Hand-over note: 3.5-inch FPV quadcopter

I visited a dealer who supplies freestyle pilots. They crash often, and he wants a ready-built 3.5-inch quadcopter that flies by video link and that he can mend at the counter. He expects 3,000 a year at a middle price.

What he asks for:
- 185.5 g without its battery. It carries his four-cell pack: 14.8 V, 850 mAh, 95 g, XT30 plug.
- 355 W continuous motor input, 5 minutes of hover, 100 km/h, and short bursts of lift at three times take-off weight.
- With the propellers on and free to turn, it fits a case compartment of 250 x 210 mm.
- The camera is set by hand anywhere from 20 to 40 degrees up. Seen from above, no propeller comes within 60 degrees of straight ahead of the lens.
- A knock of 200 N at any motor, or straight down on a corner of the roof, leaves no permanent bend. Damage at one corner must not cost the whole frame.
- Dry-weather flying up to 40 °C, from grass and dusty ground.

What it must accept:
- Video unit: 30.5 wide, 32.5 long, 14.5 high, with four M1.6 threads underneath on a 25.5 mm square.
- Camera: 20 wide, 19.5 high, 8.3 g, with two M2 threads a side, 6 mm apart.
- Replacement control boards with M2 holes on 25.5 or 20 mm squares.
- A USB micro-B lead for set-up, whose plug may be 10.6 mm wide.

We are a small multirotor maker. Two limits apply: we cannot cut carbon laminate, and assembly is by hand with simple nests.

## Design

**What the air and the ground ask**

The frame can't be carbon, so I expect to miss the weight and size the drive for 204 g plus the 95 g pack. Each rotor then lifts 0.299 × 9.81 / 4 = 0.73 N in hover. A 3.5-inch disc has 6,200 mm², so the ideal power is about 5 W a rotor. I allow 10 W at the shaft for a small propeller. At about 15,000 rpm that is 6.4 mN·m.

The crash load is far larger. 200 N on 0.299 kg is about 670 m/s², so the 8.3 g camera pulls on its mount with 5.6 N. The same 200 N at a motor bends the arm, and that sizes the frame.

**Where the propellers go**

A square layout is the obvious start. The largest one that fits 210 mm has motors 120 mm apart. With the camera at 45 degrees, its front discs come within 54 degrees of straight ahead, short of the 60 asked. Moving the camera further forward would cure that, but puts it further out in front in every crash. I spread the motors instead, to 131 mm across and 95 mm along. The view is then clear to 70 degrees at the same tilt. The propellers sweep 221 x 185 mm, and front and rear discs pass 5 mm apart.

The controller goes in the front bay and the video unit in the rear. Camera and boards give about 8.3 × 64 + 15 × 25.5 = 910 g·mm ahead of the middle. Video unit and antenna give about 28 × 25.5 + 3 × 70 = 920 behind it.

**A frame that loses one arm at a time**

One plate with four arms is light and quick to fit, but one bent arm scraps it. I make four separate arms. Each is clamped between the 2 mm deck above and 1.5 mm plates below, with one M2 screw at its root and one at the end of a thin side strut. Those two screws free the arm. Its three motor wires must still be unsoldered, and on the front left arm the radio antenna unstuck.

For material I compare glass-filled nylon with 7075-T6. At 10 GPa, nylon needs 4 × (72/10)^(1/3) = 7.7 mm to match 4 mm of aluminium, weighs about the same and needs a mould for each shape. So I rout 7075 sheet and anodise it black. Every inside corner takes a cutter radius, and the tab slots are relieved at their ends.

Just outboard of the side strut the arm is 5.4 mm wide, 22.6 mm from the motor axis. At 4 mm thick its section modulus is 5.4 × 16 / 6 = 14.4 mm³, so at 500 MPa it yields near 14.4 × 500 / 22.6 = 320 N. A 3 mm arm would yield near 180 N, so 4 mm it is. For the whole arm I estimate yield at about 290 N, to be tested.

Eight turned 6061 posts carry the 1.5 mm top plate. They are 20 mm long, which leaves 5.5 mm over the video unit for its harness. The deck has both hole squares in both bays.

**Motors and propellers**

100 km/h is 27.8 m/s. With a 2.5-inch pitch and no slip that needs 26,300 rpm. At 3,100 rpm per volt the motor runs at 45,900 unloaded, so there is margin for slip and load. The bought wound stator is 15 mm across and 4 mm high. It gives 3.1 mN·m per amp: 18.6 at 6 A continuous and 34 at 11 A peak. Against 6.4 in hover that is 2.9 and 5.3 times, and lift rises roughly with torque.

We turn the motor's base and bell from 6061. A mild-steel ring pressed into the bell has twelve broached grooves that space the magnets. The air gap is only 0.2 mm, so both bearing seats must run true. The two 2 x 5 x 2.5 bearings sit 6.7 mm apart between centres. In the 200 N crash, a rotor and propeller of about 7.3 g push sideways with 5 N. At propeller height that loads the upper bearing with 5 × 14.55 / 6.7 = 11 N. A hardened 420 shaft runs in them, held below by a chosen shim and a clip.

The propellers are moulded in polycarbonate, two of each hand. TPU guards wrap the arm ends. The motor screws seat on steel sleeves in the guard floors, because soft TPU would let the screw tips creep toward the coils, 1 mm away.

**A camera that tilts and doesn't shake**

Screwing the camera straight to the frame would pass every vibration into the picture. Two 2 mm aluminium cheeks hold it through silicone dampers instead. The upper screws are the pivot and the lower ones run in arcs, from 15 to 45 degrees up. The screw heads squeeze 3.5 mm of silicone by 0.5 mm, and that friction holds the angle.

**Current and wires**

Four motors at 6 A draw 24 A, or 355 W. With 1 A for video this stays inside the XT30's 30 A class, but some catalogues give that plug only 15 A continuous. Bursts reach 45 A; the flight processor is to allow them for 2 s and then limit to 15 A, though the model's notes still say 30 A. Heat goes with the square of the current, so the next full burst has to wait until a draw below 15 A has made up for the last: at 5 A that takes (45² − 15²) × 2 / (15² − 5²) = 18 s. There is no fuse, since a blown one would drop the craft.

A single board would put the gyro among the power transistors. I use a 34 mm square power board on rubber grommets, with a small flight board above it on two soldered headers. One header has seven pins and the other six, so the flight board goes on only one way round.

Motor wires run along the arms, with covers on the rear two. The video harness passes over the video unit. The camera lead lies in a bow under the top plate, which pays out as the camera tilts. The battery plug's holder is moulded round the plug and screwed on top. The plug passes through a window in the top plate, so the lid lifts off with no wire attached.

**Putting it together**

The frame is stacked on a flat nest: lower plates and arms with their screws standing up, the deck with the video unit, then posts. The controller follows, then guards and motors one arm at a time, and soldering. The camera cage drops its tabs into the deck. The antenna mount slides over the rear posts, the lid closes the frame, and the propellers go on last, after a test without them.

**Check against the brief**

- Mass 185.5 g: missed. I estimate 204 g, 10% over, because of the aluminium frame. Before release I ask the dealer whether 204 g will do, or whether he would pay for carbon plates cut by an outside shop, whose strength I'd have to work out afresh. The model below has the aluminium plates.
- 355 W: missed for now. It is within the motors' ratings, but an overheated plug can start a fire, so the flight processor's lasting limit must come down to 15 A. That is 15 × 14.8 = 222 W for the whole craft. The limit goes up to 30 A only once the plug has carried 30 A in 40 °C air for as long as a full pack lasts and stayed within its rated temperature. The motors and the power board are to be tested for heat too; I estimate the board at 76 °C in 45 °C air at 30 A.
- Hover 5 minutes, 100 km/h, triple lift: to be tested with the lasting limit at 15 A, which may cost top speed and keeps full bursts apart. The lift needs the short peak, since even 6 A a motor gives only 2.9 times.
- Pack: the XT30 takes its plug. The strap isn't in the model yet; its hold against 0.095 × 670 = 64 N in a crash is to be tested.
- Case 250 x 210 mm: met, 221 x 185.
- Tilt 20 to 40 degrees: met, 15 to 45. The hold is to be tested.
- View clear to 60 degrees: met, 70 at the worst tilt.
- 200 N: to be tested. The arm has margin on paper, but how its single root screw and the plates share the load is not settled. On a roof corner the post's threaded end takes 200 / 6.5 = 31 MPa squarely, but an off-centre blow also bends it. Both must be worked out before release.
- Repair by corner: met, four separate arms on two screws each.
- Video unit, camera and board patterns: met. The deck has both squares and 20 mm of height for the 14.5 mm unit; 23 mm between the cheeks, less two 1.5 mm damper flanges, leaves the camera its 20.
- USB lead: to be tested. The widest plug passes a post by only 0.2 mm, and the board sits on soft rubber.
- Heat and dust outdoors: to be tested. The bearings are shielded but the motors are open.
- Price and 3,000 a year: not costed. The machining and assembly hours have to be worked out first.

Weak spots still open:
- The arms ring near 300 Hz by estimate, which is 18,000 rpm and inside the working range. I rely on balanced rotors and the dampers. If the gyro or the picture still shakes there, the arms must be made stiffer.
- The rear blade tips pass the antenna mount by 1.4 mm. A full-throttle run must show that they stay clear, or the mount's sleeves get slimmer.
- The camera's lower hood lip stands up to 3.3 mm ahead of the cheeks and takes the first knock. The cheeks must be drawn out past it.
- At 45 degrees the camera lead has about 5 mm to spare.

design.py (build123d, millimetres) builds the pieces and their assembly, and ends with product, the parts list, where each made piece names the folder of its shop programs. Its other words: bodies: what moves as one, the first standing still; joins: how the copies of a body hold; joints: a tree, each at 0 in the pose drawn; holds_by: the pair that keeps a setting, or hand, or load; cables: drawn only; order: each copy with the way it comes from, and how far; show: about six seconds of the product at work; in_place: wound, tied or threaded where it sits; yearly: how many are made in a year; spec: the ratings, loads, sizes and flows of such a product; drives: what moves each axis; tools: tool points with their payload; balances: it walks, flies, swims or balances. Part 1 of 2:

FILE: design.py
"""3.5-inch FPV quadcopter. The nose points to -y, the craft's left side is +x."""
import functools
import math

from build123d import *


PLATE = "aluminium 7075-T6"
MOTOR_X, MOTOR_Y = 65.5, 47.5
END_X, END_Y = 16, 47.5  # end posts
MID_X, MID_Y = 21.3, 12.75  # middle posts
GUARD_FLOOR, GUARD_WALL, GUARD_PLAY, GUARD_REACH, GUARD_LEAD = 1.7, 1.1, 0.05, 9.3, 0.3
LIMITER_D, LIMITER_GRIP = 3, 0.2  # steel sleeves in the guards, on which the motor screws seat
HEAD_D, HEAD_H = 3.6, 1.3  # M2 button head
SINK_D, SPARE_SINK_D = 4, 3.4  # M2 countersunk head, 90 degrees; the bevel of the top plate's two spare holes
PRESS_NUT_HOLE, PRESS_NUT_D, PRESS_NUT_H, PRESS_NUT_IN = 3, 4.5, 1.2, 1.2  # M2 press nut
BRACE_T, ARM_T, DECK_T, TOP_T, CHEEK_T = 1.5, 4, 2, 1.5, 2
POST_D, POST_L, POST_THREAD, POST_DRILL = 3.5, 20, 5.5, 7
ARM_Z = HEAD_H + GUARD_FLOOR
DECK_Z = ARM_Z + ARM_T
POST_Z = DECK_Z + DECK_T
TOP_Z = POST_Z + POST_L
ROOF_Z = TOP_Z + TOP_T
M2, M2_CORE, M2_PITCH, M2_CLEAR = 2, 1.6, 0.4, 2.2
LOBE_R, CORNER_R, VENT_W = 3.3, 0.8, 1.5
WAIST_R, TOP_WAIST_R, DECK_WAIST_R, TAIL_R, CROSS_R = 33, 13.5, 32, 60, 52
BAY_Y, STACK, SMALL_STACK = 25.5, 25.5, 20  # 25.5 and 20 mm squares for electronics
DECK_NOSE, TOP_NOSE, NOTCH_R, NOTCH_Y = -61.3, -51.6, 10, -49.6
DECK_TAB, TOP_TAB, TAB_PLAY = (-57.5, -51.5), (-39.2, -31.8), 0.1
ARM_ANGLE = math.degrees(math.atan2(MOTOR_Y - MID_Y, MOTOR_X - MID_X))
ARM_L = math.hypot(MOTOR_Y - MID_Y, MOTOR_X - MID_X)
ARM_ROOT_R, ARM_HEEL, STRUT_R, PAD_LOBE, PAD_LOBE_R, CLIP_RELIEF = 3, 5.5, 2.7, 10.4, 2.8, 5
FOOT_PCD, FOOT_PCD_MAX, FOOT_SCREWS = 9, 12, (-45, 45, 135)  # motor foot: M2 on a 9 or 12 mm circle

# ---- Camera cage
CAGE_W, CAGE_BARS, CAGE_BAR_R, NOSE_R = 23, ((-59.6, 37), (-72.6, 14.7)), 2.7, 20
CAMERA_Y, CAMERA_Z, CAMERA_TILT, TILT_SLOT, TILT_DOWN = -63.6, 24.25, 20, 25, 5  # midway between the side screws
CAMERA_W, CAMERA_H, CAMERA_BACK, CAMERA_SCREWS, CAMERA_THREAD = 20, 19.5, 10, 6, 3.5  # 20 mm camera bay, two M2 a side
DAMPER_R, DAMPER_SPAN, DAMPER_LIP, DAMPER_SQUEEZE = 5.8, 6.2, 1.2, 0.5
DAMPER_FLANGE = (CAGE_W - CAMERA_W) / 2
CHEEK_X = (CAGE_W + CHEEK_T) / 2

# ---- Motor, 1504 with 9 teeth and 12 poles; heights from the arm's face
FOOT_T, FOOT_R, FOOT_LEG, FOOT_FILLET, TUBE_D, TUBE_TOP, SEAT_D = 2.4, 6.6, 4, 2, 6.4, 9.2, 6.9
BEARING_BORE, BEARING_D, BEARING_W, BALL_D, BALL_PCD = 2, 5, 2.5, 0.8, 3.4  # MR52ZZ
PRESS, BEARING_PRESS, RING_PRESS, JOURNAL_PLAY, GLUE = 0.02, 0.01, 0.04, 0.01, 0.04
LAND_D, RELIEF_D, RELIEF_W = 4.3, 5.2, 0.5  # the shoulder between the bearings; an undercut clears each bearing's corner
STATOR_D, STATOR_H, STATOR_Z, TEETH, TOOTH_W, COIL_OVER, LEAD_R = 15, 4, 4.3, 9, 1.3, 1, 7
POLES, MAGNET_R, MAGNET_H, MAGNET_ARC = 12, 7.7, 4.5, 26
RING_ID, RING_OD, RING_Z, RING_TOP = 17.2, 18.6, 2.7, 8.5
RIB_ID, MAGNET_SEAT_ARC = 16.7, 26.4  # the flux ring has a shallow groove for each magnet, which sets the pole pitch
BELL_D, BELL_Z, BELL_CEILING, BELL_TOP, BELL_SEAT_D = 21, 2.5, 10, 13.3, 8.6
BELL_WINDOWS, WINDOW_IN, WINDOW_OUT, SLIT_W = 6, 5.7, 7.9, 1.6
SHAFT_Z, SHAFT_TOP, PILOT_D, GROOVE_D, GROOVE_W = -1.5, 18, 1.5, 1.5, 0.5  # groove for DIN 6799 1.5
SHIM_T, CLIP_T, SHIM_D, END_FLOAT = 0.3, 0.4, 3, 0.1  # the shim is chosen from 0.2 to 0.4 to leave 0.05 to 0.15 of end float
COLLAR_D, BORE_LEAD = 2.8, 0.15  # the shaft's collar stops the press in the bell and rides on the upper bearing
VOLTS, KV, TORQUE_PER_AMP = 14.8, 3100, 0.0031
RATED_AMPS, PEAK_AMPS = 6, 11

# ---- Propeller, 3.5 x 2.5 inch; T-mount: a 1.5 pilot and two M2 screws 5 apart
PROP_PITCH, BLADES, HUB_D, HUB_H, PROP_SCREWS, PROP_HOLE_D, PROP_CLOCK = 63.5, 3, 10.2, 5, 5, M2_CLEAR, 24
BLADE = [  # radius, leading edge, trailing edge, height of the middle, steepest rise, thickness
    (3.4, 3.1, -3.1, 2.5, 2.2, 1.6), (6.5, 3.6, -3.6, 2.4, 3.2, 1.6), (10, 4.1, -4.1, 2.3, 4.3, 1.5), (16, 4.4, -4.4, 2.2, 5.0, 1.4),
    (22.5, 4.5, -4.3, 2.2, 4.0, 1.2), (29, 4.3, -4.0, 2.2, 2.9, 1.1), (36, 3.8, -3.6, 1.9, 2.0, 1.1), (41, 3.1, -3.3, 1.7, 1.5, 1.1),
    (43.5, 2.3, -3.2, 1.5, 1.2, 1.1), (44.8, 0.8, -3.0, 1.3, 0.8, 1.1)]
NOSE_L, TAIL_L, TAIL_T, CAMBER = 0.6, 1.1, 0.25, 0.05
BLADE_WALL = 1.05
HUB_POCKET_D, HUB_POCKET_H, HUB_POCKETS = 2.4, 3.5, [(0, 2.9), (0, -2.9)]

# ---- Controller: a power deck with the four bridges, and a flight deck on two headers
BOARD_W, BOARD_T, BOARD_R, BOARD_HOLE = 34, 1.6, 4, 3
FLIGHT_W, FLIGHT_L, FLIGHT_T, FLIGHT_CORNER, HEADER_H = 22, 23, 1, 2, 2.5
HEADER_X, HEADER_W, HEADER_PITCH, HEADER_HOLE, HEADER_PIN_W, HEADER_PIN_OUT = 6.5, 2.1, 1.27, 0.65, 0.4, 0.5
HEADER_NETS = (("VBAT", "VBAT", "GND", "VBUS", "USB_N", "USB_P", "MOTOR1"), ("CURRENT", "MOTOR2", "MOTOR3", "GND", "MOTOR4", "GND"))
HEADER_PINS, SHORT_HEADER_PINS = map(len, HEADER_NETS)  # unlike rows, level at pin 1: the flight deck goes on one way only
PHASE_OUT, PHASE_PITCH, PHASE_PAD = 14, 4, (3.4, 2.2)
USB_PLUG_W, USB_PLAY = 10.6, 0.2  # the widest USB Micro-B plug passes the middle post
USB_Y = BAY_Y - MID_Y - POST_D / 2 - USB_PLAY - USB_PLUG_W / 2
BRIDGES = {"rear left": (0, -4.4), "rear right": (90, 4.4), "front right": (180, 0), "front left": (270, 0)}  # edge, shift along it
BATTERY_PADS, BATTERY_PAD_Y, BATTERY_PAD, BATTERY_HOLE = (4, 8.5), 12.9, 3.2, 2.4  # minus, plus; 1.3 or more is bare round each
VIDEO_SOCKET, RADIO_PADS = (-0.5, 10.8), [(x, -10) for x in (-8.5, -7.25, -6, -4.75)]
NUT_H, GROMMET_D, GROMMET_FLANGE, SPACER_D, SPACER_L = 1.6, 4.6, 1.5, 4, 5
BOARD_Z = POST_Z + NUT_H + GROMMET_FLANGE
FLIGHT_Z = BOARD_Z + BOARD_T + HEADER_H
CAP_D, CAP_L, CAP_LEAD, CAP_PITCH, CAP_HOLE, CAP_HOLE_Y, CAP_BEND = 10, 12.5, 0.6, 5, 0.8, 15.6, 0.9
CAP_X, CAP_Y, CAP_Z = sum(BATTERY_PADS) / 2, -5.5, POST_Z + 1 + CAP_D / 2  # it floats with the board, 1 above the deck; over 2 is free behind its vent
STAKE_W, STAKE_H, STAKE_LAP = 8, 5, 2.2  # epoxy between the board's edge and the can

# ---- Battery plug, XT30
PLUG_Y, PLUG_SCREWS, PLUG_STEP, PLUG_W, PLUG_D, PLUG_H, PLUG_PINS, PLUG_CUP = -27.4, 20.5, 6.65, 10.2, 5.2, 10, 5, 3
GRIP_GROOVES, GRIP_GROOVE = (1.2, 2.8), (6, 0.4, 0.8)  # the plug's finger grooves, into which its holder is moulded
HOLDER_W, HOLDER_D, HOLDER_H, HOLDER_FLANGE, HOLDER_EAR, HOLDER_LEDGE, HOLDER_SLOT = 14, 9, 10.5, 2.2, 3.5, 2.5, 3.6

# ---- Video and radio
VIDEO_W, VIDEO_L, VIDEO_H, VIDEO_SOCKET_Z = 30.5, 32.5, 14.5, 8.5  # M1.6 on the 25.5 square
SEAM = 0.2  # between the case parts of video unit and camera
HARNESS_WAYS, CONTACT_W, CONTACT_H, SOCKET_UP = (-1.5, -0.5, 0.5, 1.5), 0.7, 1.2, 1.2  # 1 mm pitch
COAX_D, COAX_PLUG_D, COAX_PLUG_H, COAX_TAIL, COAX_STUB, COAX_WELL = 0.8, 2, 1.2, 3, 1.5, 1.5  # two MHF4 sockets in the unit's lid, open upward
COAX_SOCKETS, COAX_PASSAGE = [(sx * 6.5, VIDEO_L / 2 - 3.5) for sx in (1, -1)], 3  # the passage takes one plug beside the other lead
CAMERA_PLUG_AT, CAMERA_PLUG = (-5.5, 11), (7, 2, 1.6)  # socket in the unit's front
ANTENNA_Y, ANTENNA_Z, ANTENNA_LEAN, STALK_D, STALK_IN, STALK_OUT, ANTENNA_D, ANTENNA_L = 56.7, 31, 30, 3.6, 6, 22.3, 17, 17.3
MOUNT_Z, MOUNT_BACK, MOUNT_BACK_W, MOUNT_WALL, MOUNT_BEVEL, SLEEVE_R, SOCKET_D, SOFT_GRIP = 13.8, 55.3, 22, 1.6, 3, 3.2, 6.6, 0.3
SLEEVE_BORE, SLEEVE_LEAD_D, SLEEVE_LEAD = 3.4, 3.6, 6  # the sleeves start freely on the posts and slide home under about 50 N
RADIO_X, RADIO_Y, RADIO_W, RADIO_L, RADIO_H = -7, 0.5, 11, 16, 3.2
DIPOLE_AT, DIPOLE_TURN, DIPOLE_L, DIPOLE_UP, DIPOLE_STEM = (42.9, -30.7), 50, 53, 3, 6.5
COVER_FROM, COVER_L, COVER_W, COVER_H, COVER_SLOT = 18.5, 25, 6.2, 2.3, (4.1, 1.4)
WIRE_D, WIRE_PITCH = 1.2, 1.3

UP = (Align.CENTER, Align.CENTER, Align.MIN)
DOWN = (Align.CENTER, Align.CENTER, Align.MAX)
CORNERS = ((1, -1), (-1, -1), (-1, 1), (1, 1))  # front left, front right, rear right, rear left
END_POSTS = [(sx * END_X, sy * END_Y) for sx, sy in CORNERS]
MID_POSTS = [(sx * MID_X, sy * MID_Y) for sx, sy in CORNERS]


def polar(r, angle):
    return r * math.cos(math.radians(angle)), r * math.sin(math.radians(angle))


def square(size, y=0):
    return [(sx * size / 2, y + sy * size / 2) for sx, sy in CORNERS]


def between(a, b, r):
    """The circle of radius r that touches the circles a and b of an outline; a negative r is a scallop."""
    p, q, span = abs(r - a[2]), abs(r - b[2]), math.dist(a[:2], b[:2])
    turn = math.atan2(b[1] - a[1], b[0] - a[0]) + math.copysign(math.acos((p * p + span * span - q * q) / (2 * p * span)), r)
    return a[0] + p * math.cos(turn), a[1] + p * math.sin(turn), r


def belt(circles, grow=0.0):
    """The face inside a belt laid anticlockwise round circles (x, y, r); a negative r is a hollow corner, a lone number an arc between its neighbours."""
    circles = [c if isinstance(c, tuple) else between(circles[k - 1], circles[(k + 1) % len(circles)], c) for k, c in enumerate(circles)]
    circles = [(x, y, r + grow) for x, y, r in circles]
    on = lambda c, way: Vector(c[0] + c[2] * math.sin(way), c[1] - c[2] * math.cos(way))
    pairs = list(zip(circles, circles[1:] + circles[:1]))
    ways = [math.atan2(b[1] - a[1], b[0] - a[0]) - math.asin(max(-1, min(1, round((b[2] - a[2]) / math.dist(a[:2], b[:2]), 12)))) for a, b in pairs]
    edges = []
    for (a, b), come, go in zip(pairs, ways[-1:] + ways, ways):
        sweep = (go - come) % math.tau if a[2] > 0 else -((come - go) % math.tau)
        if a[2]:
            edges.append(Edge.make_three_point_arc(on(a, come), on(a, come + sweep / 2), on(a, go)))
        if (on(a, go) - on(b, go)).length > 1e-4:
            edges.append(Edge.make_line(on(a, go), on(b, go)))
    return Face(Wire(edges))


def flipped(circles, sx=-1, sy=1):
    """The mirror image of a run of circles, still anticlockwise."""
    image = [(sx * c[0], sy * c[1], c[2]) if isinstance(c, tuple) else c for c in circles]
    return image[::sx * sy]


def window(points, sx=1, sy=1):
    """A routed window round the centres of its corners."""
    return belt(flipped([(x, y, CORNER_R) for x, y in points], sx, sy))


def lobe(x, y):
    return x, y, LOBE_R


def tab_slots(tab):
    """Two slots for the cheeks' tabs, with their corners relieved for the cutter."""
    half, length = CHEEK_T / 2 + TAB_PLAY, tab[1] - tab[0] + 2 * TAB_PLAY
    with BuildSketch(mode=Mode.PRIVATE) as slots:
        with Locations((CHEEK_X, sum(tab) / 2), (-CHEEK_X, sum(tab) / 2)):
            Rectangle(2 * half, length)
            with GridLocations(0, length - 2 * CORNER_R, 1, 2):
                SlotCenterToCenter(2 * half, 2 * CORNER_R)
    return slots.sketch


# ---------------------------------------------------------------- frame
def in_arm(x, y):
    """A point of the rear left quarter, seen from its motor with the arm along -x."""
    return tuple(Vector(x - MOTOR_X, y - MOTOR_Y).rotate(Axis.Z, -ARM_ANGLE))[:2]


PAD = [(-7, -8.6, -6), (PAD_LOBE, -PAD_LOBE, PAD_LOBE_R), (8.6, 0, -1.6), (PAD_LOBE, PAD_LOBE, PAD_LOBE_R), (-1.2, 9.2, -3), (-3.8, 3.8, 2.8), (-8.4, 4.2, -1.6)]
ARM_HOLES = [(-ARM_L, 0), in_arm(END_X, END_Y)]


def foot_slots():
    with BuildSketch(mode=Mode.PRIVATE) as slots:
        for angle in FOOT_SCREWS:
            with Locations(polar((FOOT_PCD + FOOT_PCD_MAX) / 4, angle)):
                SlotCenterToCenter((FOOT_PCD_MAX - FOOT_PCD) / 2, M2_CLEAR, rotation=angle)
    return slots.sketch


def make_arm():
    with BuildPart() as arm:
        extrude(belt([(-ARM_L - ARM_HEEL, 0, ARM_ROOT_R), *PAD, (-22.6, 9, -6.3), (*ARM_HOLES[1], STRUT_R), (-34.2, 5, -2.2)]), ARM_T)
        extrude(foot_slots(), ARM_T, mode=Mode.SUBTRACT)
        Hole(CLIP_RELIEF / 2)
        with Locations(*ARM_HOLES):
            Hole(M2_CLEAR / 2)
    return arm.part


FLANK = [lobe(END_X, -END_Y), -WAIST_R, lobe(MID_X, -MID_Y)]
DECK_HOLES = END_POSTS + MID_POSTS + square(STACK, BAY_Y) + square(STACK, -BAY_Y) + square(SMALL_STACK, BAY_Y) + square(SMALL_STACK, -BAY_Y) + square(SMALL_STACK)


def make_deck():
    side = [(10.5, DECK_NOSE + 1.5, 1.5), (14, DECK_NOSE + 2.5, 2.5), *FLANK, -DECK_WAIST_R, *flipped(FLANK, 1, -1)]
    with BuildPart() as deck:
        extrude(belt([*side, -TAIL_R, *flipped(side), -9.3]), DECK_T)
        windows = [window([(5.9, BAY_Y), (12.6, 18.8), (13.9, 20.1), (11.6, 31.2)], sx, sy) for sx, sy in CORNERS]
        windows += [window([(0, 6), (6.8, 12.8), (0, 19.6), (-6.8, 12.8)], 1, sy) for sy in (1, -1)]
        windows += [window([(6.5, 0), (13, -5), (13, 5)], sx) for sx in (1, -1)]
        windows += [window([(2.6, -34), (2.6, -42.2), (8.2, -42.2), (8.2, -39.6)], sx) for sx in (1, -1)]
        windows += [window([(0, 31.5), (8.4, 39.9), (7.9, 40.8), (-7.9, 40.8), (-8.4, 39.9)])]
        extrude(windows, DECK_T, dir=(0, 0, 1), mode=Mode.SUBTRACT)
        extrude(tab_slots(DECK_TAB), DECK_T, mode=Mode.SUBTRACT)
        with Locations(*DECK_HOLES):
            Hole(M2_CLEAR / 2)
    return deck.part


def make_cross_plate():
    side = [lobe(MID_X, -MID_Y), -DECK_WAIST_R, lobe(MID_X, MID_Y)]
    with BuildPart() as plate:
        extrude(belt([*side, -CROSS_R, *flipped(side), -CROSS_R]), BRACE_T)
        extrude([window([(7.9, 0), (17.7, -6.1), (17.7, 6.1)], sx) for sx in (1, -1)], BRACE_T, mode=Mode.SUBTRACT)
        with Locations(*[(x, y, BRACE_T) for x, y in MID_POSTS]):
            CounterSinkHole(M2_CLEAR / 2, SINK_D / 2, counter_sink_angle=90)
    return plate.part


BRACE_HOLES = [(END_X, 0), (-END_X, 0)]


def make_brace():
    with BuildPart() as brace:
        with BuildSketch():
            SlotCenterToCenter(2 * END_X, 2 * LOBE_R)
        extrude(amount=BRACE_T)
        with Locations(*[(x, y, BRACE_T) for x, y in BRACE_HOLES]):
            CounterSinkHole(M2_CLEAR / 2, SINK_D / 2, counter_sink_angle=90)
    return brace.part


TOP_SUNK = MID_POSTS + END_POSTS[2:]
TOP_SPARE = [(sx * END_X, -15.3) for sx in (1, -1)]
PLUG_NUTS = [(sx * PLUG_SCREWS / 2, PLUG_Y) for sx in (1, -1)]
TOP_HOLES = END_POSTS[:2] + [(x, y + k * PLUG_STEP) for x, y in PLUG_NUTS for k in (1, 2)] + [(0, 15.4)]


def top_vents():
    """Centre lines of the two narrow vents over the video unit."""
    y, step, x = 37.6, 2.9, 4.6
    with BuildLine(mode=Mode.PRIVATE) as winding:
        Line((x + 1, y + step), (-x, y + step))
        RadiusArc((-x, y + step), (-x, y), -step / 2)
        Line((-x, y), (x, y))
        RadiusArc((x, y), (x, y - step), step / 2)
        Line((x, y - step), (-x - 1, y - step))
    with BuildLine(mode=Mode.PRIVATE) as vee:
        FilletPolyline((5.2, 16.3), (0, 9.7), (-5.2, 16.3), radius=CORNER_R)
    return [winding.wire(), vee.wire()]


def make_top_plate():
    side = [(NOTCH_R + 0.5, TOP_NOSE + 0.5, 0.5), (END_X - 0.5, TOP_NOSE + 2, 2), *FLANK, -TOP_WAIST_R, *flipped(FLANK, 1, -1)]
    with BuildPart() as plate:
        extrude(belt([*side, -TAIL_R, *flipped(side), (0, NOTCH_Y, -NOTCH_R)]), TOP_T)
        front = [(5.4, -32.5, -CORNER_R), (7.1, -33.2, CORNER_R), (7.1, -10.2, CORNER_R)]  # the corners ahead of the plug are relieved
        windows = [belt([*front, (0, -5.8, CORNER_R), *flipped(front)])]
        windows += [window([(7.5, 0), (12.9, -3.3), (12.9, 3.3)], sx) for sx in (1, -1)]
        extrude(windows, TOP_T, mode=Mode.SUBTRACT)
        extrude(tab_slots(TOP_TAB), TOP_T, mode=Mode.SUBTRACT)
        with BuildSketch():
            with Locations((0, BAY_Y)):
                SlotOverall(13.6, 7.2)
            for line in top_vents():
                SlotArc(line, VENT_W)
        extrude(amount=TOP_T, mode=Mode.SUBTRACT)
        with Locations(*TOP_HOLES):
            Hole(M2_CLEAR / 2)
        with Locations(*PLUG_NUTS):
            Hole(PRESS_NUT_HOLE / 2)
        for holes, sink in ((TOP_SUNK, SINK_D), (TOP_SPARE, SPARE_SINK_D)):
            with Locations(*[(x, y, TOP_T) for x, y in holes]):
                CounterSinkHole(M2_CLEAR / 2, sink / 2, counter_sink_angle=90)
    return plate.part


def damper_outline(grow=0.0):
    front, rear = (0, 0, DAMPER_R), (DAMPER_SPAN, 0, DAMPER_R)
    return belt([front, -2, rear, -2], grow)


def make_cheek():
    """Drawn as it stands: x is the craft's y, y its height."""
    step = TOP_NOSE - 2 * TAB_PLAY
    with BuildPart() as cheek:
        with BuildSketch():
            add(belt([(DECK_NOSE + 0.6, POST_Z + 0.5, 0.5), (-47.1, POST_Z + 0.8, 0.8), (-43.3, 20.6, -3), (-31, 27, 0.8), (-30.7, TOP_Z - 0.5, 0.5), (step, TOP_Z, 0),
                      (step - 2, ROOF_Z - 0.3, 2), (*CAGE_BARS[0], CAGE_BAR_R), NOSE_R, (*CAGE_BARS[1], CAGE_BAR_R), -16]))
            for (a, b), z, height in ((DECK_TAB, POST_Z, -DECK_T), (TOP_TAB, TOP_Z, TOP_T)):
                with Locations(((a + b) / 2, z)):
                    Rectangle(b - a, 2 * abs(height))
            roots = [(DECK_TAB[0] - CORNER_R, POST_Z), (DECK_TAB[1] + CORNER_R, POST_Z), (TOP_TAB[0] - CORNER_R, TOP_Z), (TOP_TAB[1] + CORNER_R, TOP_Z), (step + CORNER_R, TOP_Z)]
            with Locations(*roots):
                Circle(CORNER_R, mode=Mode.SUBTRACT)
            add(window([(-53, 13.8), (-49.8, 13.8), (-49.8, 17)]), mode=Mode.SUBTRACT)
            with Locations(Location((CAMERA_Y, CAMERA_Z), -CAMERA_TILT)):
                add(damper_outline(), mode=Mode.SUBTRACT)
        extrude(amount=CHEEK_T)
        with Locations(*CAGE_BARS):
            Hole(M2_CLEAR / 2)
    return cheek.part


def pillar(length):
    with BuildPart() as post:
        Cylinder(POST_D / 2, length, align=UP)
        chamfer(post.edges().filter_by(GeomType.CIRCLE), 0.2)
        with Locations(Plane.XY.offset(length), -Plane.XY):
            Cylinder(M2 / 2, POST_THREAD, align=DOWN, mode=Mode.SUBTRACT)
            Cylinder(M2_CORE / 2, POST_DRILL, align=DOWN, mode=Mode.SUBTRACT)
    return post.part


def make_post():
    return pillar(POST_L)


def make_crossbar():
    return pillar(CAGE_W)


def make_camera_damper():
    """For the left cheek. The upper screw is the camera's pivot; the lower one runs in an arc round it."""
    thick = DAMPER_FLANGE + CHEEK_T
    with BuildPart() as damper:
        extrude(damper_outline(DAMPER_LIP), DAMPER_FLANGE)
        extrude(damper_outline(), thick)
        with BuildSketch():
            with Locations((0, CAMERA_SCREWS / 2)):
                Circle(M2 / 2)
                SlotArc(Edge.make_circle(CAMERA_SCREWS, Plane.XY, 270 - TILT_SLOT, 270 + TILT_DOWN), M2)
            with Locations((DAMPER_SPAN + 0.2, 0)):
                SlotOverall(4.6, 1.8)
        extrude(amount=thick, mode=Mode.SUBTRACT)
    return damper.part


def make_right_damper():
    with BuildPart() as damper:
        add(mirror(make_camera_damper(), Plane.XZ, mode=Mode.PRIVATE))
    return damper.part


def guard_outline(grow):
    """The arm's pad, grown, with a stub of its strut."""
    return belt([(-20, 0, 2.6), *PAD], grow)


def make_guard_a():
    """For the rear left and front right arms."""
    with BuildPart() as guard:
        extrude(guard_outline(GUARD_PLAY + GUARD_WALL), GUARD_FLOOR + ARM_T, taper=0.6)
        extrude(guard_outline(GUARD_PLAY).moved(Location((0, 0, GUARD_FLOOR))), ARM_T, taper=-0.6, mode=Mode.SUBTRACT)
        extrude(guard_outline(GUARD_PLAY).moved(Location((0, 0, GUARD_FLOOR + ARM_T - 2 * GUARD_LEAD))), 2 * GUARD_LEAD, taper=-math.degrees(math.atan(0.5)), mode=Mode.SUBTRACT)
        split(bisect_by=Plane((-GUARD_REACH, 0, 0), z_dir=(1, 0, -0.02)))
        with Locations(*[polar(FOOT_PCD / 2, angle) for angle in FOOT_SCREWS]):
            Hole((LIMITER_D - LIMITER_GRIP) / 2)
    return guard.part


def make_guard_b():
    """For the front left and rear right arms."""
    with BuildPart() as guard:
        add(mirror(make_guard_a(), Plane.XZ, mode=Mode.PRIVATE))
    return guard.part


def make_limiter():
    return ring(M2_CLEAR, LIMITER_D, GUARD_FLOOR)


COVER_SECTION = [(sx * x, z) for sx in (1, -1) for x, z in [(COVER_SLOT[0] / 2, COVER_SLOT[1]), (COVER_SLOT[0] / 2, 0), (COVER_W / 2, 0), (COVER_W / 2, COVER_H - 0.6), (COVER_W / 2 - 0.6, COVER_H)][::sx]]


def make_wire_cover():
    with BuildPart() as cover:
        with BuildSketch(Plane.YZ):
            Polygon(*COVER_SECTION, align=None)
        extrude(amount=COVER_L, dir=(1, 0, 0))
    return cover.part


SOCKET = Plane((0, ANTENNA_Y, ANTENNA_Z), x_dir=(1, 0, 0), z_dir=(0, *polar(1, 90 - ANTENNA_LEAN)))


def mount_room():
    """The hollow for the video unit's plug and the antenna leads."""
    front, inner, x = END_Y - SLEEVE_R - 1, MOUNT_BACK - MOUNT_WALL, END_X - SLEEVE_R
    with BuildPart() as room:
        with BuildSketch(Plane.XY.offset(MOUNT_Z - 1)):
            Polygon((-x, front), (x, front), (x - 0.6, END_Y + 3.4), (MOUNT_BACK_W / 2 - 1.5, inner), (1.5 - MOUNT_BACK_W / 2, inner), (0.6 - x, END_Y + 3.4), align=None)
        extrude(amount=TOP_Z - MOUNT_Z)
        with BuildSketch(Plane.YZ):
            Polygon((front, MOUNT_Z - 1), (inner - 3.6, MOUNT_Z - 1), (inner, MOUNT_Z + 5.7), (inner, TOP_Z - 6), (inner - 4, TOP_Z - MOUNT_WALL), (front, TOP_Z - MOUNT_WALL), align=None)
        extrude(amount=END_X, both=True, mode=Mode.INTERSECT)
    return room.part


def mount_moulding():
    side, front, room = [(END_X, END_Y, SLEEVE_R), (MOUNT_BACK_W / 2 - 0.5, MOUNT_BACK - 2, 2)], END_Y - SLEEVE_R - 1, mount_room()
    with BuildPart() as mount:
        extrude(belt([*side, *flipped(side)]).moved(Location((0, 0, MOUNT_Z))), TOP_Z - MOUNT_Z)
        with BuildSketch(Plane.YZ):
            Polygon((front, MOUNT_Z), (MOUNT_BACK - MOUNT_BEVEL, MOUNT_Z), (MOUNT_BACK + 1, MOUNT_Z + MOUNT_BEVEL + 1), (MOUNT_BACK + 1, TOP_Z - MOUNT_BEVEL - 1),
                    (MOUNT_BACK - MOUNT_BEVEL, TOP_Z), (front, TOP_Z), align=None)
        extrude(amount=2 * END_X, both=True, mode=Mode.INTERSECT)
        with Locations(SOCKET):
            Cone(SOCKET_D / 2 + 1.1, SOCKET_D / 2, STALK_IN + 6, align=DOWN)
        add(room, mode=Mode.SUBTRACT)
        with Locations(SOCKET):
            Cylinder((STALK_D - SOFT_GRIP) / 2, STALK_IN, align=DOWN, mode=Mode.SUBTRACT)
            Cylinder(COAX_PASSAGE / 2, STALK_IN + 5, align=DOWN, mode=Mode.SUBTRACT)
            Cone(STALK_D / 2 - 0.2, STALK_D / 2 + 0.3, 0.5, align=DOWN, mode=Mode.SUBTRACT)
    return mount.part


def make_antenna_mount():
    """Drawn in its place on the rear posts."""
    moulding = mount_moulding()
    with BuildPart() as mount:
        add(moulding)
        with Locations(*END_POSTS[2:]):
            Cylinder(SLEEVE_BORE / 2, TOP_Z, align=UP, mode=Mode.SUBTRACT)
            Cylinder(SLEEVE_LEAD_D / 2, MOUNT_Z + SLEEVE_LEAD, align=UP, mode=Mode.SUBTRACT)
    return mount.part


def plug_outline(width, depth, key):
    """The XT30's section: the minus end is bevelled."""
    x, y, r = width / 2 - 0.6, depth / 2 - 0.6, 0.6
    return belt([(x, -y, r), (x, y, r), (key - x, y, r), (-x, y - key, r), (-x, key - y, r), (key - x, -y, r)])


def plug_envelope():
    with BuildPart() as plug:
        extrude(plug_outline(PLUG_W, PLUG_D, 1.1), PLUG_H)
        with Locations(*[(0.7, sy * (PLUG_D - GRIP_GROOVE[1]) / 2, z) for sy in (1, -1) for z in GRIP_GROOVES]):
            Box(*GRIP_GROOVE, mode=Mode.SUBTRACT)
    return plug.part


def holder_moulding():
    with BuildPart() as holder:
        ears = [(sx * PLUG_SCREWS / 2, 0, HOLDER_EAR) for sx in (1, -1)]
        bulge = [(sx * (HOLDER_W / 2 - 2), sy * (HOLDER_D / 2 - 1.6), 2) for sx, sy in ((1, 1), (-1, 1), (-1, -1), (1, -1))]
        extrude(belt([ears[0], *bulge[:2], ears[1], *bulge[2:]]), HOLDER_FLANGE, taper=1)
        x, y = HOLDER_W / 2, HOLDER_D / 2
        extrude(belt([(x - 2, 2 - y, 2), (x - 2, y - 2, 2), (3.4 - x, y - 1, 1), (1 - x, y - 3.4, 1), (1 - x, 3.4 - y, 1), (3.4 - x, 1 - y, 1)]), HOLDER_H, taper=0.7)
        chamfer(holder.edges().group_by(Axis.Z)[-1], 0.4)
        with BuildSketch():
            SlotCenterToCenter(PLUG_PINS, HOLDER_SLOT)
            with GridLocations(PLUG_SCREWS, 0, 2, 1):
                Circle(M2_CLEAR / 2)
        extrude(amount=HOLDER_LEDGE, mode=Mode.SUBTRACT)
    return holder.part


def make_plug_holder():
    """Moulded round the plug, which it locks against both plugging and unplugging."""
    moulding, plug = holder_moulding(), plug_envelope()
    with BuildPart() as holder:
        add(moulding)
        with Locations((0, 0, HOLDER_LEDGE)):
            add(plug, mode=Mode.SUBTRACT)
    return holder.part


# ---------------------------------------------------------------- motor
FOOT_HOLES = [polar(FOOT_PCD / 2, 45 + 90 * k) for k in range(4)]


def foot_outline():
    leg, notch = FOOT_R - FOOT_LEG / 2, (FOOT_LEG / 2 + FOOT_FILLET) * math.sqrt(2)
    return belt([c for k in range(4) for c in ((*polar(notch, 90 * k), -FOOT_FILLET), (*polar(leg, 90 * k + 45), FOOT_LEG / 2))])


def make_motor_base():
    with BuildPart() as base:
        extrude(foot_outline(), FOOT_T)
        Cylinder(SEAT_D / 2, STATOR_Z, align=UP)
        Cylinder((TUBE_D - GLUE) / 2, TUBE_TOP, align=UP)
        chamfer(base.edges().sort_by(Axis.Z)[-1], 0.2)
        Hole(LAND_D / 2)
        Cylinder((BEARING_D - BEARING_PRESS) / 2, BEARING_W, align=UP, mode=Mode.SUBTRACT)
        with Locations((0, 0, TUBE_TOP)):
            Cylinder((BEARING_D - BEARING_PRESS) / 2, BEARING_W, align=DOWN, mode=Mode.SUBTRACT)
        chamfer([e for e in base.edges().filter_by(GeomType.CIRCLE) if abs(2 * e.radius - BEARING_D + BEARING_PRESS) < 1e-3 and not 0.1 < e.center().Z < TUBE_TOP - 0.1], 0.15)
        with Locations((0, 0, BEARING_W - RELIEF_W), (0, 0, TUBE_TOP - BEARING_W)):
            Cylinder(RELIEF_D / 2, RELIEF_W, align=UP, mode=Mode.SUBTRACT)
        with Locations(*FOOT_HOLES):
            Cylinder(M2 / 2, FOOT_T, align=UP, mode=Mode.SUBTRACT)
    return base.part


def ring(bore, outside, height):
    with BuildPart() as part:
        with BuildSketch():
            Circle(outside / 2)
            Circle(bore / 2, mode=Mode.SUBTRACT)
        extrude(amount=height)
    return part.part


def ball_row(grow):
    """The balls, as one ring between the races."""
    return Pos(0, 0, BEARING_W / 2) * Torus(BALL_PCD / 2, BALL_D / 2 + grow, mode=Mode.PRIVATE)


def make_bearing_outer():
    with BuildPart() as race:
        add(ring(3.3, BEARING_D, BEARING_W))
        add(ball_row(0.01), mode=Mode.SUBTRACT)
    return race.part


def make_bearing_inner():
    with BuildPart() as race:
        add(ring(BEARING_BORE, 3.1, BEARING_W))
        add(ball_row(0))
    return race.part


def make_stator_core():
    with BuildPart() as core:
        with BuildSketch():
            Circle(STATOR_D / 2)
            Circle(STATOR_D / 2 - 0.6, mode=Mode.SUBTRACT)
            with PolarLocations(STATOR_D / 2, TEETH, 180 / TEETH):
                Rectangle(2, 1.3, mode=Mode.SUBTRACT)
            with PolarLocations(5.3, TEETH):
                Rectangle(3.6, TOOTH_W)
            Circle(4)
            Circle(TUBE_D / 2, mode=Mode.SUBTRACT)
        extrude(amount=STATOR_H)
    return core.part


def make_stator_winding():
    with BuildPart() as coil:
        for r, wide in ((4.1, 2.6), (6.6, 3.6)):
            with BuildSketch(Plane.YZ.offset(r)):
                with Locations((0, STATOR_H / 2)):
                    RectangleRounded(wide, STATOR_H + 2 * COIL_OVER, 1.1)
        loft()
        with Locations((5.3, 0, 0)):
            Box(4, TOOTH_W, STATOR_H, align=UP, mode=Mode.SUBTRACT)
    with BuildPart() as winding:
        with PolarLocations(0, TEETH):
            add(coil.part)
        with BuildSketch(Plane.XY.offset(0.1 - COIL_OVER)):  # the links from coil to coil
            Circle(6)
            Circle(5, mode=Mode.SUBTRACT)
        extrude(amount=0.6)
        with Locations((-LEAD_R + 0.8, 0, 0.1 - STATOR_Z)):  # the three sleeved lead joints
            Box(1.6, 3 * WIRE_PITCH, STATOR_Z - COIL_OVER + 0.2, align=UP)
    return winding.part


BELL_OUTSIDE = [((10, BELL_Z), 10), ((BELL_D / 2, 5.6), 0), ((BELL_D / 2, 6.8), 5.7), ((8.4, 11.3), 9), ((BELL_SEAT_D / 2 + 0.3, BELL_TOP - 0.3), 0), ((BELL_SEAT_D / 2, BELL_TOP), 0)]  # point, radius to the next
BELL_INSIDE = [(6.8, BELL_CEILING), (MAGNET_R + 0.3, RING_TOP), (RING_OD / 2, RING_TOP), (RING_OD / 2, BELL_Z + 0.2), (RING_OD / 2 + 0.2, BELL_Z)]
PROP_HOLES = [(PROP_SCREWS / 2, 0), (-PROP_SCREWS / 2, 0)]


def bell_windows():
    """A wide window about 30 degrees, and the slit about 0 degrees."""
    corner = lambda r, angle: (*polar(r, 180 / BELL_WINDOWS + angle), CORNER_R)
    wide = belt([corner(WINDOW_IN, 6), corner(WINDOW_IN, -6), corner(WINDOW_OUT, -13), WINDOW_OUT + CORNER_R, corner(WINDOW_OUT, 13)])
    return wide, belt([(WINDOW_IN, 0, SLIT_W / 2), (WINDOW_OUT, 0, SLIT_W / 2)])


def make_bell():
    with BuildPart() as bell:
        with BuildSketch(Plane.XZ):
            with BuildLine():
                for (a, r), (b, _) in zip(BELL_OUTSIDE, BELL_OUTSIDE[1:]):
                    RadiusArc(a, b, -r) if r else Line(a, b)
                bore = BEARING_BORE / 2
                Polyline(BELL_OUTSIDE[-1][0], (bore, BELL_TOP), (bore, BELL_CEILING + BORE_LEAD), (bore + BORE_LEAD, BELL_CEILING), *BELL_INSIDE, BELL_OUTSIDE[0][0])
            make_face()
        revolve(axis=Axis.Z)
        with BuildSketch(Plane.XY.offset(RING_TOP)):
            with PolarLocations(0, BELL_WINDOWS):
                add(bell_windows())
            with Locations(*PROP_HOLES):
                Circle(M2 / 2)
        extrude(amount=BELL_TOP, mode=Mode.SUBTRACT)
    return bell.part


def make_flux_ring():
    with BuildPart() as flux:
        add(ring(RIB_ID, RING_OD + RING_PRESS, RING_TOP - RING_Z))
        chamfer(flux.edges().filter_by(GeomType.CIRCLE).group_by(Axis.Z)[-1].sort_by(SortBy.RADIUS)[-1], 0.15)
        with BuildSketch():
            with BuildLine():
                seat = CenterArc((0, 0), RING_ID / 2, (MAGNET_ARC - MAGNET_SEAT_ARC) / 2, MAGNET_SEAT_ARC)
                Polyline(seat @ 1, (seat @ 1) / 2, (seat @ 0) / 2, seat @ 0)
            groove = make_face(mode=Mode.PRIVATE)
            with PolarLocations(0, POLES):
                add(groove)
        extrude(amount=RING_TOP - RING_Z, mode=Mode.SUBTRACT)
    return flux.part


def make_magnet():
    with BuildPart() as magnet:
        with BuildSketch(Plane.XZ):
            with Locations((MAGNET_R, 0)):
                Rectangle((RING_ID - GLUE) / 2 - MAGNET_R, MAGNET_H, align=Align.MIN)
        revolve(axis=Axis.Z, revolution_arc=MAGNET_ARC)
    return magnet.part


GROOVE_Z = -END_FLOAT - SHIM_T - CLIP_T
JOURNAL_D, SHANK_D = BEARING_BORE - JOURNAL_PLAY, BEARING_BORE + PRESS  # a slip fit in the bearings, a press fit in the bell


def make_shaft():
    r, shank, collar, pilot, groove = JOURNAL_D / 2, SHANK_D / 2, COLLAR_D / 2, PILOT_D / 2 - 0.02, GROOVE_D / 2
    with BuildPart() as shaft:
        with BuildSketch(Plane.XZ):
            Polygon((0, SHAFT_Z), (r - 0.2, SHAFT_Z), (r, SHAFT_Z + 0.2), (r, GROOVE_Z), (groove, GROOVE_Z), (groove, GROOVE_Z + GROOVE_W), (r, GROOVE_Z + GROOVE_W),
                    (r, TUBE_TOP), (collar, TUBE_TOP), (collar, BELL_CEILING), (shank, BELL_CEILING), (shank, BELL_TOP - 0.4), (pilot, BELL_TOP - 0.1),
                    (pilot, SHAFT_TOP - 0.2), (pilot - 0.2, SHAFT_TOP), (0, SHAFT_TOP), align=None)
        revolve(axis=Axis.Z)
    return shaft.part


def make_shim():
    return ring(BEARING_BORE + 0.05, SHIM_D, SHIM_T)


def make_clip():
    with BuildPart() as clip:
        add(ring(GROOVE_D, 4, CLIP_T))
        with BuildSketch():
            Polygon((0, -0.62), (0.6, -0.62), (2.1, -1), (2.1, 1), (0.6, 0.62), (0, 0.62), align=None)
        extrude(amount=CLIP_T, mode=Mode.SUBTRACT)
    return clip.part


# ---------------------------------------------------------------- propeller
def blade_line(row, s, hand):
    """The point of a blade's mean line at s, from 0 at the leading to 1 at the trailing edge."""
    r, lead, trail, middle, steepest, _ = row
    rise = min(steepest, (lead - trail) * PROP_PITCH / (math.tau * r))
    return Vector(r, hand * (lead + (trail - lead) * s), middle + rise * (0.5 - s) + CAMBER * (lead - trail) * (4 * s * (1 - s) - 0.5))


def blade_section(row, hand):
    """A round nose, a body that is nowhere thinner than BLADE_WALL, and a tail that tapers to a narrow land."""
    chord = row[1] - row[2]
    first, last = NOSE_L / chord, 1 - TAIL_L / chord
    steps, fullness = (0, 0.12, 0.3, 0.5, 0.75, 1), (0, 0.7, 1, 0.9, 0.5, 0)

    def skin(s, f, side):
        way = blade_line(row, s + 0.01, hand) - blade_line(row, s - 0.01, hand)
        least = BLADE_WALL * way.length / abs(way.Y)
        return blade_line(row, s, hand) + Vector(0, 0, side * (least + max(row[5] - least, 0) * f) / 2)

    back, face = ([skin(first + (last - first) * t, f, side) for t, f in zip(steps, fullness)] for side in (1, -1))
    tail = [back[-1], *(blade_line(row, 1, hand) + Vector(0, 0, side * TAIL_T / 2) for side in (1, -1)), face[-1]]
    nose = Edge.make_spline([back[0], blade_line(row, 0, hand), face[0]], [back[0] - back[1], face[1] - face[0]])
    return Face(Wire([Edge.make_spline(back, parameters=steps), *(Edge.make_line(a, b) for a, b in zip(tail, tail[1:])), Edge.make_spline(face, parameters=steps), nose]))


@functools.cache
def propeller(hand):
    """hand is 1 for one that turns anticlockwise. The screws lie along x."""
    with BuildPart() as blade:
        loft([blade_section(row, hand) for row in BLADE])
    with BuildPart() as prop:
        with BuildSketch(Plane.XZ):
            Polygon((0, 0), (HUB_D / 2 - 0.04, 0), (HUB_D / 2, HUB_H / 2), (HUB_D / 2 - 0.04, HUB_H), (0, HUB_H), align=None)
        revolve(axis=Axis.Z)
        with PolarLocations(0, BLADES, hand * PROP_CLOCK):
            add(blade.part)
        Hole(PILOT_D / 2)
        with Locations(*PROP_HOLES):
            Hole(PROP_HOLE_D / 2)
        with Locations(*HUB_POCKETS):
            Cone(HUB_POCKET_D / 2, HUB_POCKET_D / 2 - 0.1, HUB_POCKET_H, align=UP, mode=Mode.SUBTRACT)
    return prop.part


def make_propeller_ccw():
    return propeller(1)


def make_propeller_cw():
    return propeller(-1)


# ---------------------------------------------------------------- electrics
HEADER_ROWS = [[(sx * HEADER_X, ((HEADER_PINS - 1) / 2 - k) * HEADER_PITCH) for k in reversed(range(len(nets)))] for sx, nets in zip((1, -1), HEADER_NETS)]  # pin 1 last
HEADER_HOLES = [hole for row in HEADER_ROWS for hole in row]


CAP_HOLES = [(CAP_X + sx * CAP_PITCH / 2, CAP_HOLE_Y) for sx in (1, -1)]  # plus, minus


def phase_pads(motor):
    """The three solder pads of a motor, on the power deck."""
    edge, shift = BRIDGES[motor]
    return [tuple(Vector(PHASE_OUT, shift + k * PHASE_PITCH).rotate(Axis.Z, edge))[:2] for k in (-1, 0, 1)]


def make_power_board():
    with BuildPart() as board:
        with BuildSketch():
            RectangleRounded(BOARD_W, BOARD_W, BOARD_R)
        extrude(amount=BOARD_T)
        with Locations(*square(STACK)):
            Hole(BOARD_HOLE / 2)
        with Locations(*[(x, BATTERY_PAD_Y) for x in BATTERY_PADS]):
            Hole(BATTERY_HOLE / 2)
        with Locations(*CAP_HOLES):
            Hole(CAP_HOLE / 2)
        with Locations(*HEADER_HOLES):
            Hole(HEADER_HOLE / 2)
    return board.part


def make_flight_board():
    with BuildPart() as board:
        with BuildSketch() as outline:
            Rectangle(FLIGHT_W, FLIGHT_L)
            chamfer(outline.vertices(), FLIGHT_CORNER)
        extrude(amount=FLIGHT_T)
        with Locations(*HEADER_HOLES):
            Hole(HEADER_HOLE / 2)
    return board.part

def header_strip(pins):
    with BuildPart() as header:
        Box(HEADER_W, pins * HEADER_PITCH, HEADER_H, align=UP)
        with GridLocations(0, HEADER_PITCH, 1, pins):
            Box(HEADER_PIN_W, HEADER_PIN_W, HEADER_H, align=UP, mode=Mode.SUBTRACT)
    return header.part


def make_header():
    return header_strip(HEADER_PINS)


def make_short_header():
    return header_strip(SHORT_HEADER_PINS)


def make_header_pin():
    with BuildPart() as pin:
        Box(HEADER_PIN_W, HEADER_PIN_W, BOARD_T + HEADER_H + FLIGHT_T + 2 * HEADER_PIN_OUT, align=UP)
    return pin.part


def make_grommet():
    with BuildPart() as grommet:
        Cylinder(GROMMET_D / 2, GROMMET_FLANGE, align=UP)
        Cylinder(BOARD_HOLE / 2, GROMMET_FLANGE + BOARD_T, align=UP)
        with Locations((0, 0, GROMMET_FLANGE + BOARD_T)):
            Cone(GROMMET_D / 2, GROMMET_D / 2 - 0.3, GROMMET_FLANGE, align=UP)
        Hole(M2 / 2 + 0.02)
    return grommet.part


def make_spacer():
    return ring(M2_CLEAR, SPACER_D, SPACER_L)


def make_capacitor():
    """The can stands along z; its leads bend toward +y, down through the board."""
    out, down = CAP_Y + BAY_Y - CAP_HOLE_Y, CAP_Z - BOARD_Z + 0.5
    with BuildPart() as wire:
        with BuildLine():
            FilletPolyline((0, 0, 0), (0, 0, -out), (0, down, -out), radius=CAP_BEND)
        with BuildSketch():
            Circle(CAP_LEAD / 2)
        sweep()
    with BuildPart() as cap:
        Cylinder(CAP_D / 2, CAP_L, align=UP)
        fillet(cap.edges().filter_by(GeomType.CIRCLE), 0.6)
        with Locations((0, 0, 2)):
            Torus(CAP_D / 2 + 0.3, 0.6, mode=Mode.SUBTRACT)
        with GridLocations(CAP_PITCH, 0, 2, 1):
            add(wire.part)
    return cap.part


def make_capacitor_stake():
    """Drawn in its place: it laps the board's edge, and sets round the leads and on the can's base."""
    edge, top, capacitor = BOARD_W / 2 - BAY_Y, BOARD_Z + BOARD_T, capacitor_at * make_capacitor()
    with BuildPart() as stake:
        with BuildSketch(Plane.YZ.offset(CAP_X)):
            Polygon((edge, BOARD_Z), (CAP_Y, BOARD_Z + 0.8), (CAP_Y, BOARD_Z + STAKE_H), (edge - STAKE_LAP / 2, top + 2), (edge - STAKE_LAP, top), (edge, top), align=None)
        extrude(amount=STAKE_W / 2, both=True)
        add(capacitor, mode=Mode.SUBTRACT)
    return stake.part


def make_plug_body():
    envelope = plug_envelope()
    with BuildPart() as body:
        add(envelope)
        extrude(plug_outline(PLUG_W - 1.2, PLUG_D - 1.2, 0.8).moved(Location((0, 0, 4))), PLUG_H, mode=Mode.SUBTRACT)
        with GridLocations(PLUG_PINS, 0, 2, 1):
            Hole(1)
    return body.part


def make_plug_pin():
    with BuildPart() as pin:
        Cylinder(1, PLUG_H - 0.7, align=UP)
        fillet(pin.edges().sort_by(Axis.Z)[-1], 0.7)
        Cylinder(1.3, PLUG_CUP, align=DOWN)
    return pin.part


def make_camera():
    """Looks along z, with y up; the origin lies midway between the side screws."""
    with BuildPart() as camera:
        with BuildSketch(Plane.XY.offset(-7)) as section:
            Rectangle(CAMERA_W, CAMERA_H)
            chamfer(section.vertices(), 3)
        extrude(amount=12.5)
        with BuildSketch(Plane.XY.offset(-7)):
            RectangleRounded(CAMERA_W - 2, CAMERA_H - 2, 5)
        extrude(amount=7 - CAMERA_BACK, taper=25)
        with BuildSketch(Plane.XZ):
            Polygon((0, 5.5), (9.3, 5.5), (9.3, 6.2), (9.6, 6.4), (9.6, 8.5), (9.1, 9), (7.6, 9), (7.3, 8.6), (0, 8.6), align=None)
        revolve(axis=Axis.Z)
        with BuildSketch(Plane.XZ):  # the lens hood, of which an upper and a lower petal stand
            Polygon((8.4, 8.8), (9.55, 8.4), (9.7, 11.2), (9, 11.2), align=None)
        hood = revolve(axis=Axis.Z, mode=Mode.PRIVATE)
        with BuildSketch(Plane.XZ):
            Polygon((-5.2, 8), (5.2, 8), (3.6, 11.3), (-3.6, 11.3), align=None)
        add(hood & extrude(amount=CAMERA_H, both=True, mode=Mode.PRIVATE))
        for z, r in ((0, 2), (8.5, 5)):  # the rib that runs back from the upper petal
            with BuildSketch(Plane.XY.offset(z)):
                with Locations((0, CAMERA_H / 2 + 0.25 - r)):
                    Circle(r)
        loft()
        with BuildSketch(Plane.XY.offset(-4.5)):  # the seam of the rear cover
            add(section.sketch_local)
            offset(amount=-SEAM, kind=Kind.INTERSECTION, mode=Mode.SUBTRACT)
        extrude(amount=SEAM, mode=Mode.SUBTRACT)
        with GridLocations(CAMERA_W, CAMERA_SCREWS, 2, 2):
            Cylinder(M2 / 2, 2 * CAMERA_THREAD, rotation=(0, 90, 0), mode=Mode.SUBTRACT)
    return camera.part


def make_lens():
    with BuildPart() as lens:
        with BuildSketch(Plane.XZ):
            with BuildLine():
                Polyline((0, 9.9), (0, 8.6), (7, 8.6), (6.8, 9.1), (5.6, 9.1), (5.4, 9.3), (4.3, 9.5), (4.1, 9.2), (3, 9.2), (2.8, 9.5))
                RadiusArc((2.8, 9.5), (0, 9.9), -10.5)
            make_face()
        revolve(axis=Axis.Z)
    return lens.part


def make_video_unit():
    with BuildPart() as unit:
        with BuildSketch():
            RectangleRounded(VIDEO_W, VIDEO_L, 2)
        extrude(amount=VIDEO_H - 1)
        with BuildSketch():  # the raised lid
            RectangleRounded(VIDEO_W - 3, VIDEO_L - 2, 1)
            with Locations(*square(STACK + 2)):
                RectangleRounded(8, 8, 2, mode=Mode.SUBTRACT)
        extrude(amount=VIDEO_H)
        with BuildSketch(Plane.XY.offset(VIDEO_H - 2.2)):  # the lid's seam
            RectangleRounded(VIDEO_W + 1, VIDEO_L + 1, 2)
            RectangleRounded(VIDEO_W - 2 * SEAM, VIDEO_L - 2 * SEAM, 2 - SEAM, mode=Mode.SUBTRACT)
        extrude(amount=SEAM, mode=Mode.SUBTRACT)
        with BuildSketch(Plane.YZ):  # the air gap between the feet
            Trapezoid(20, 1.2, 35, align=(Align.CENTER, Align.MIN))
        extrude(amount=VIDEO_W, both=True, mode=Mode.SUBTRACT)
        for sx in (1, -1):
            with BuildSketch(Plane.YZ.offset(sx * VIDEO_W / 2)):
                with Locations((-0.3, 7)):
                    with GridLocations(2.15, 5.2, 9, 2):
                        SlotOverall(4.4, 0.8, rotation=-52)
            extrude(amount=1.2, both=True, mode=Mode.SUBTRACT)
        with Locations(*square(STACK)):
            Cylinder(0.8, 3.5, align=UP, mode=Mode.SUBTRACT)
            with Locations((0, 0, VIDEO_H - 1)):
                Cylinder(1.4, 0.8, align=DOWN, mode=Mode.SUBTRACT)
                with Locations((0, 0, -0.8)):  # the case screws' heads
                    Cylinder(1.2, 0.6, align=UP)
                    Cylinder(0.5, 0.6, align=UP, mode=Mode.SUBTRACT)
        with Locations((0, VIDEO_L / 2, VIDEO_SOCKET_Z)):
            Box(6, 6, 2.6, mode=Mode.SUBTRACT)
        with Locations((CAMERA_PLUG_AT[0], -VIDEO_L / 2, CAMERA_PLUG_AT[1])):
            Box(CAMERA_PLUG[0], 2 * CAMERA_PLUG[1], CAMERA_PLUG[2], mode=Mode.SUBTRACT)
        with Locations(*[(x, y, VIDEO_H - COAX_WELL) for x, y in COAX_SOCKETS]):
            with Locations((0, -COAX_PLUG_D, 0)):
                Box(2 * COAX_PLUG_D, 4 * COAX_PLUG_D, COAX_WELL, align=(Align.CENTER, Align.MIN, Align.MIN), mode=Mode.SUBTRACT)
            Cylinder(COAX_STUB / 2, COAX_PLUG_H - 0.4, align=UP)
    return unit.part


def make_antenna_plug():
    with BuildPart() as plug:
        Cylinder(COAX_PLUG_D / 2, COAX_PLUG_H, align=UP)
        with Locations((0, 0, 0.2)):
            Box(1.2, COAX_TAIL, COAX_PLUG_H - 0.2, align=(Align.CENTER, Align.MIN, Align.MIN))
        Cylinder((COAX_STUB - PRESS) / 2, COAX_PLUG_H - 0.4, align=UP, mode=Mode.SUBTRACT)
    return plug.part


def make_camera_plug():
    wide, deep, high = CAMERA_PLUG
    with BuildPart() as plug:
        Box(wide + 2 * PRESS, deep, high, align=(Align.CENTER, Align.MIN, Align.CENTER))
        Box(wide + 1, 1.5, high, align=(Align.CENTER, Align.MAX, Align.CENTER))
    return plug.part


def make_video_plug():
    with BuildPart() as plug:
        Box(6.04, 3, 2.6, align=(Align.CENTER, Align.MAX, Align.CENTER))
        Box(7, 1, 2.6, align=(Align.CENTER, Align.MIN, Align.CENTER))
        with Locations(*[(x, 0, 0) for x in HARNESS_WAYS]):
            Box(CONTACT_W, 8, CONTACT_H, mode=Mode.SUBTRACT)
    return plug.part


def make_video_contact():
    with BuildPart() as contact:
        Box(CONTACT_W, 4, CONTACT_H, align=(Align.CENTER, Align.MIN, Align.CENTER))
    return contact.part


def make_video_antenna():
    with BuildPart() as antenna:
        with Locations((0, 0, STALK_OUT)):
            Cone(ANTENNA_D / 2 + 0.1, ANTENNA_D / 2 - 0.1, ANTENNA_L, align=UP)
            fillet(antenna.edges().filter_by(GeomType.CIRCLE), 0.8)
            Cylinder(STALK_D / 2, STALK_OUT + STALK_IN, align=DOWN)
            Cone(STALK_D / 2 + 0.2, STALK_D / 2 + 1.2, 1, align=DOWN)
    return antenna.part


def make_receiver():
    with BuildPart() as receiver:
        Box(RADIO_W, RADIO_L, RADIO_H, align=UP)
        fillet(receiver.edges().filter_by(Axis.Y), 1)
    return receiver.part


def make_radio_antenna():
    """The dipole lies along x, its stem along y; the origin is on the arm's face."""
    with BuildPart() as antenna:
        with Locations(Location((0, 0, DIPOLE_UP), (0, 90, 0))):
            for d, length in ((1, DIPOLE_L), (2.3, 15), (3, 9)):
                Cylinder(d / 2, length)
            with Locations((0, 0, 7.6), (0, 0, -7.6)):
                Cylinder(1.35, 1.4)
        with Locations((0, 0, DIPOLE_UP)):
            Box(3.4, 3.4, 3.2)
        with Locations((0.9, DIPOLE_STEM - 2.6, 0)):
            Box(2.4, 5.2, DIPOLE_UP + 0.6, align=UP)
    return antenna.part


# ---------------------------------------------------------------- screws and nuts
def button_screw(length, d=M2):
    size = d / M2
    with BuildPart() as screw:
        with BuildSketch(Plane.XZ):
            with BuildLine():
                rim, crown = (size * HEAD_D / 2, 0.3 * size), (0.9 * size, HEAD_H * size)
                Polyline(crown, (0, crown[1]), (0, -length), (d / 2 - 0.2, -length), (d / 2, 0.2 - length), (d / 2, 0), (rim[0], 0), rim)
                RadiusArc(rim, crown, -1.8 * size)
            make_face()
        revolve(axis=Axis.Z)
        with BuildSketch(Plane.XY.offset(HEAD_H * size)):
            RegularPolygon(0.65 if d == M2 else 0.45, 6, major_radius=False)
        extrude(amount=-0.9 * size, mode=Mode.SUBTRACT)
    return screw.part


def sunk_screw(length):
    with BuildPart() as screw:
        with BuildSketch(Plane.XZ):
            Polygon((0, 0), (0, -length), (M2 / 2 - 0.2, -length), (M2 / 2, 0.2 - length), (M2 / 2, (M2 - SINK_D) / 2), (SINK_D / 2, 0), align=None)
        revolve(axis=Axis.Z)
        with BuildSketch():
            RegularPolygon(0.65, 6, major_radius=False)
        extrude(amount=-0.9, mode=Mode.SUBTRACT)
    return screw.part


def nut(collar=0.0):
    with BuildPart() as part:
        with BuildSketch():
            RegularPolygon(2, 6, major_radius=False)
        extrude(amount=NUT_H)
        if collar:
            with Locations((0, 0, NUT_H)):
                Cone(1.9, 1.6, collar, align=UP)
        Hole(M2 / 2)
    return part.part


def make_plug_nut():
    """A press nut: its flange lies under the top plate, its knurled shank in it."""
    with BuildPart() as part:
        Cylinder(PRESS_NUT_D / 2, PRESS_NUT_H, align=DOWN)
        Cylinder(PRESS_NUT_HOLE / 2 + PRESS, PRESS_NUT_IN, align=UP)
        chamfer(part.edges().filter_by(GeomType.CIRCLE).sort_by(Axis.Z)[-1], 0.15)
        Hole(M2 / 2)
    return part.part


# ---------------------------------------------------------------- places
MOTORS = ["front left", "front right", "rear right", "rear left"]
HANDS = [1, -1, 1, -1]  # 1 turns anticlockwise, seen from above
BLADE_WAYS = [-33, 88, -91, 30]
OVER = Rot(180, 0, 0)
pads = [Pos(sx * MOTOR_X, sy * MOTOR_Y, DECK_Z) * Rot(0, 0, math.degrees(math.atan2(sy * (MOTOR_Y - MID_Y), sx * (MOTOR_X - MID_X)))) for sx, sy in CORNERS]
rotors = [Pos(pad.position) * Rot(0, 0, way - hand * PROP_CLOCK) for pad, way, hand in zip(pads, BLADE_WAYS, HANDS)]
BEARING_HEIGHTS = (0, TUBE_TOP - BEARING_W)
tilted = Pos(0, CAMERA_Y, CAMERA_Z) * Rot(-CAMERA_TILT, 0, 0)
camera_at = tilted * Rot(90, 0, 0)
sideways = [Plane((0, 0, 0), x_dir=(0, 1, 0), z_dir=(sx, 0, 0)).location for sx in (1, -1)]
board_at = Pos(0, -BAY_Y, BOARD_Z)
header_at, short_header_at = (board_at * Pos(row[0][0], (row[0][1] + row[-1][1]) / 2, BOARD_T) for row in HEADER_ROWS)
plug_at = Pos(0, PLUG_Y, ROOF_Z + HOLDER_LEDGE)
capacitor_at = Pos(CAP_X, CAP_Y, CAP_Z) * Rot(-90, 0, 0)
antenna_plugs_at = [Pos(x, BAY_Y + y, POST_Z + VIDEO_H - COAX_WELL) for x, y in COAX_SOCKETS]
camera_plug_at = Pos(CAMERA_PLUG_AT[0], BAY_Y - VIDEO_L / 2, POST_Z + CAMERA_PLUG_AT[1])
motor_screws_at = [pad * Pos(*polar(FOOT_PCD / 2, -hand * a), -ARM_T - GUARD_FLOOR) for pad, hand in zip(pads, HANDS) for a in FOOT_SCREWS]
video_plug_at = Pos(0, BAY_Y + VIDEO_L / 2, POST_Z + VIDEO_SOCKET_Z)
dipole_at = Pos(*DIPOLE_AT, DECK_Z) * Rot(0, 0, DIPOLE_TURN)
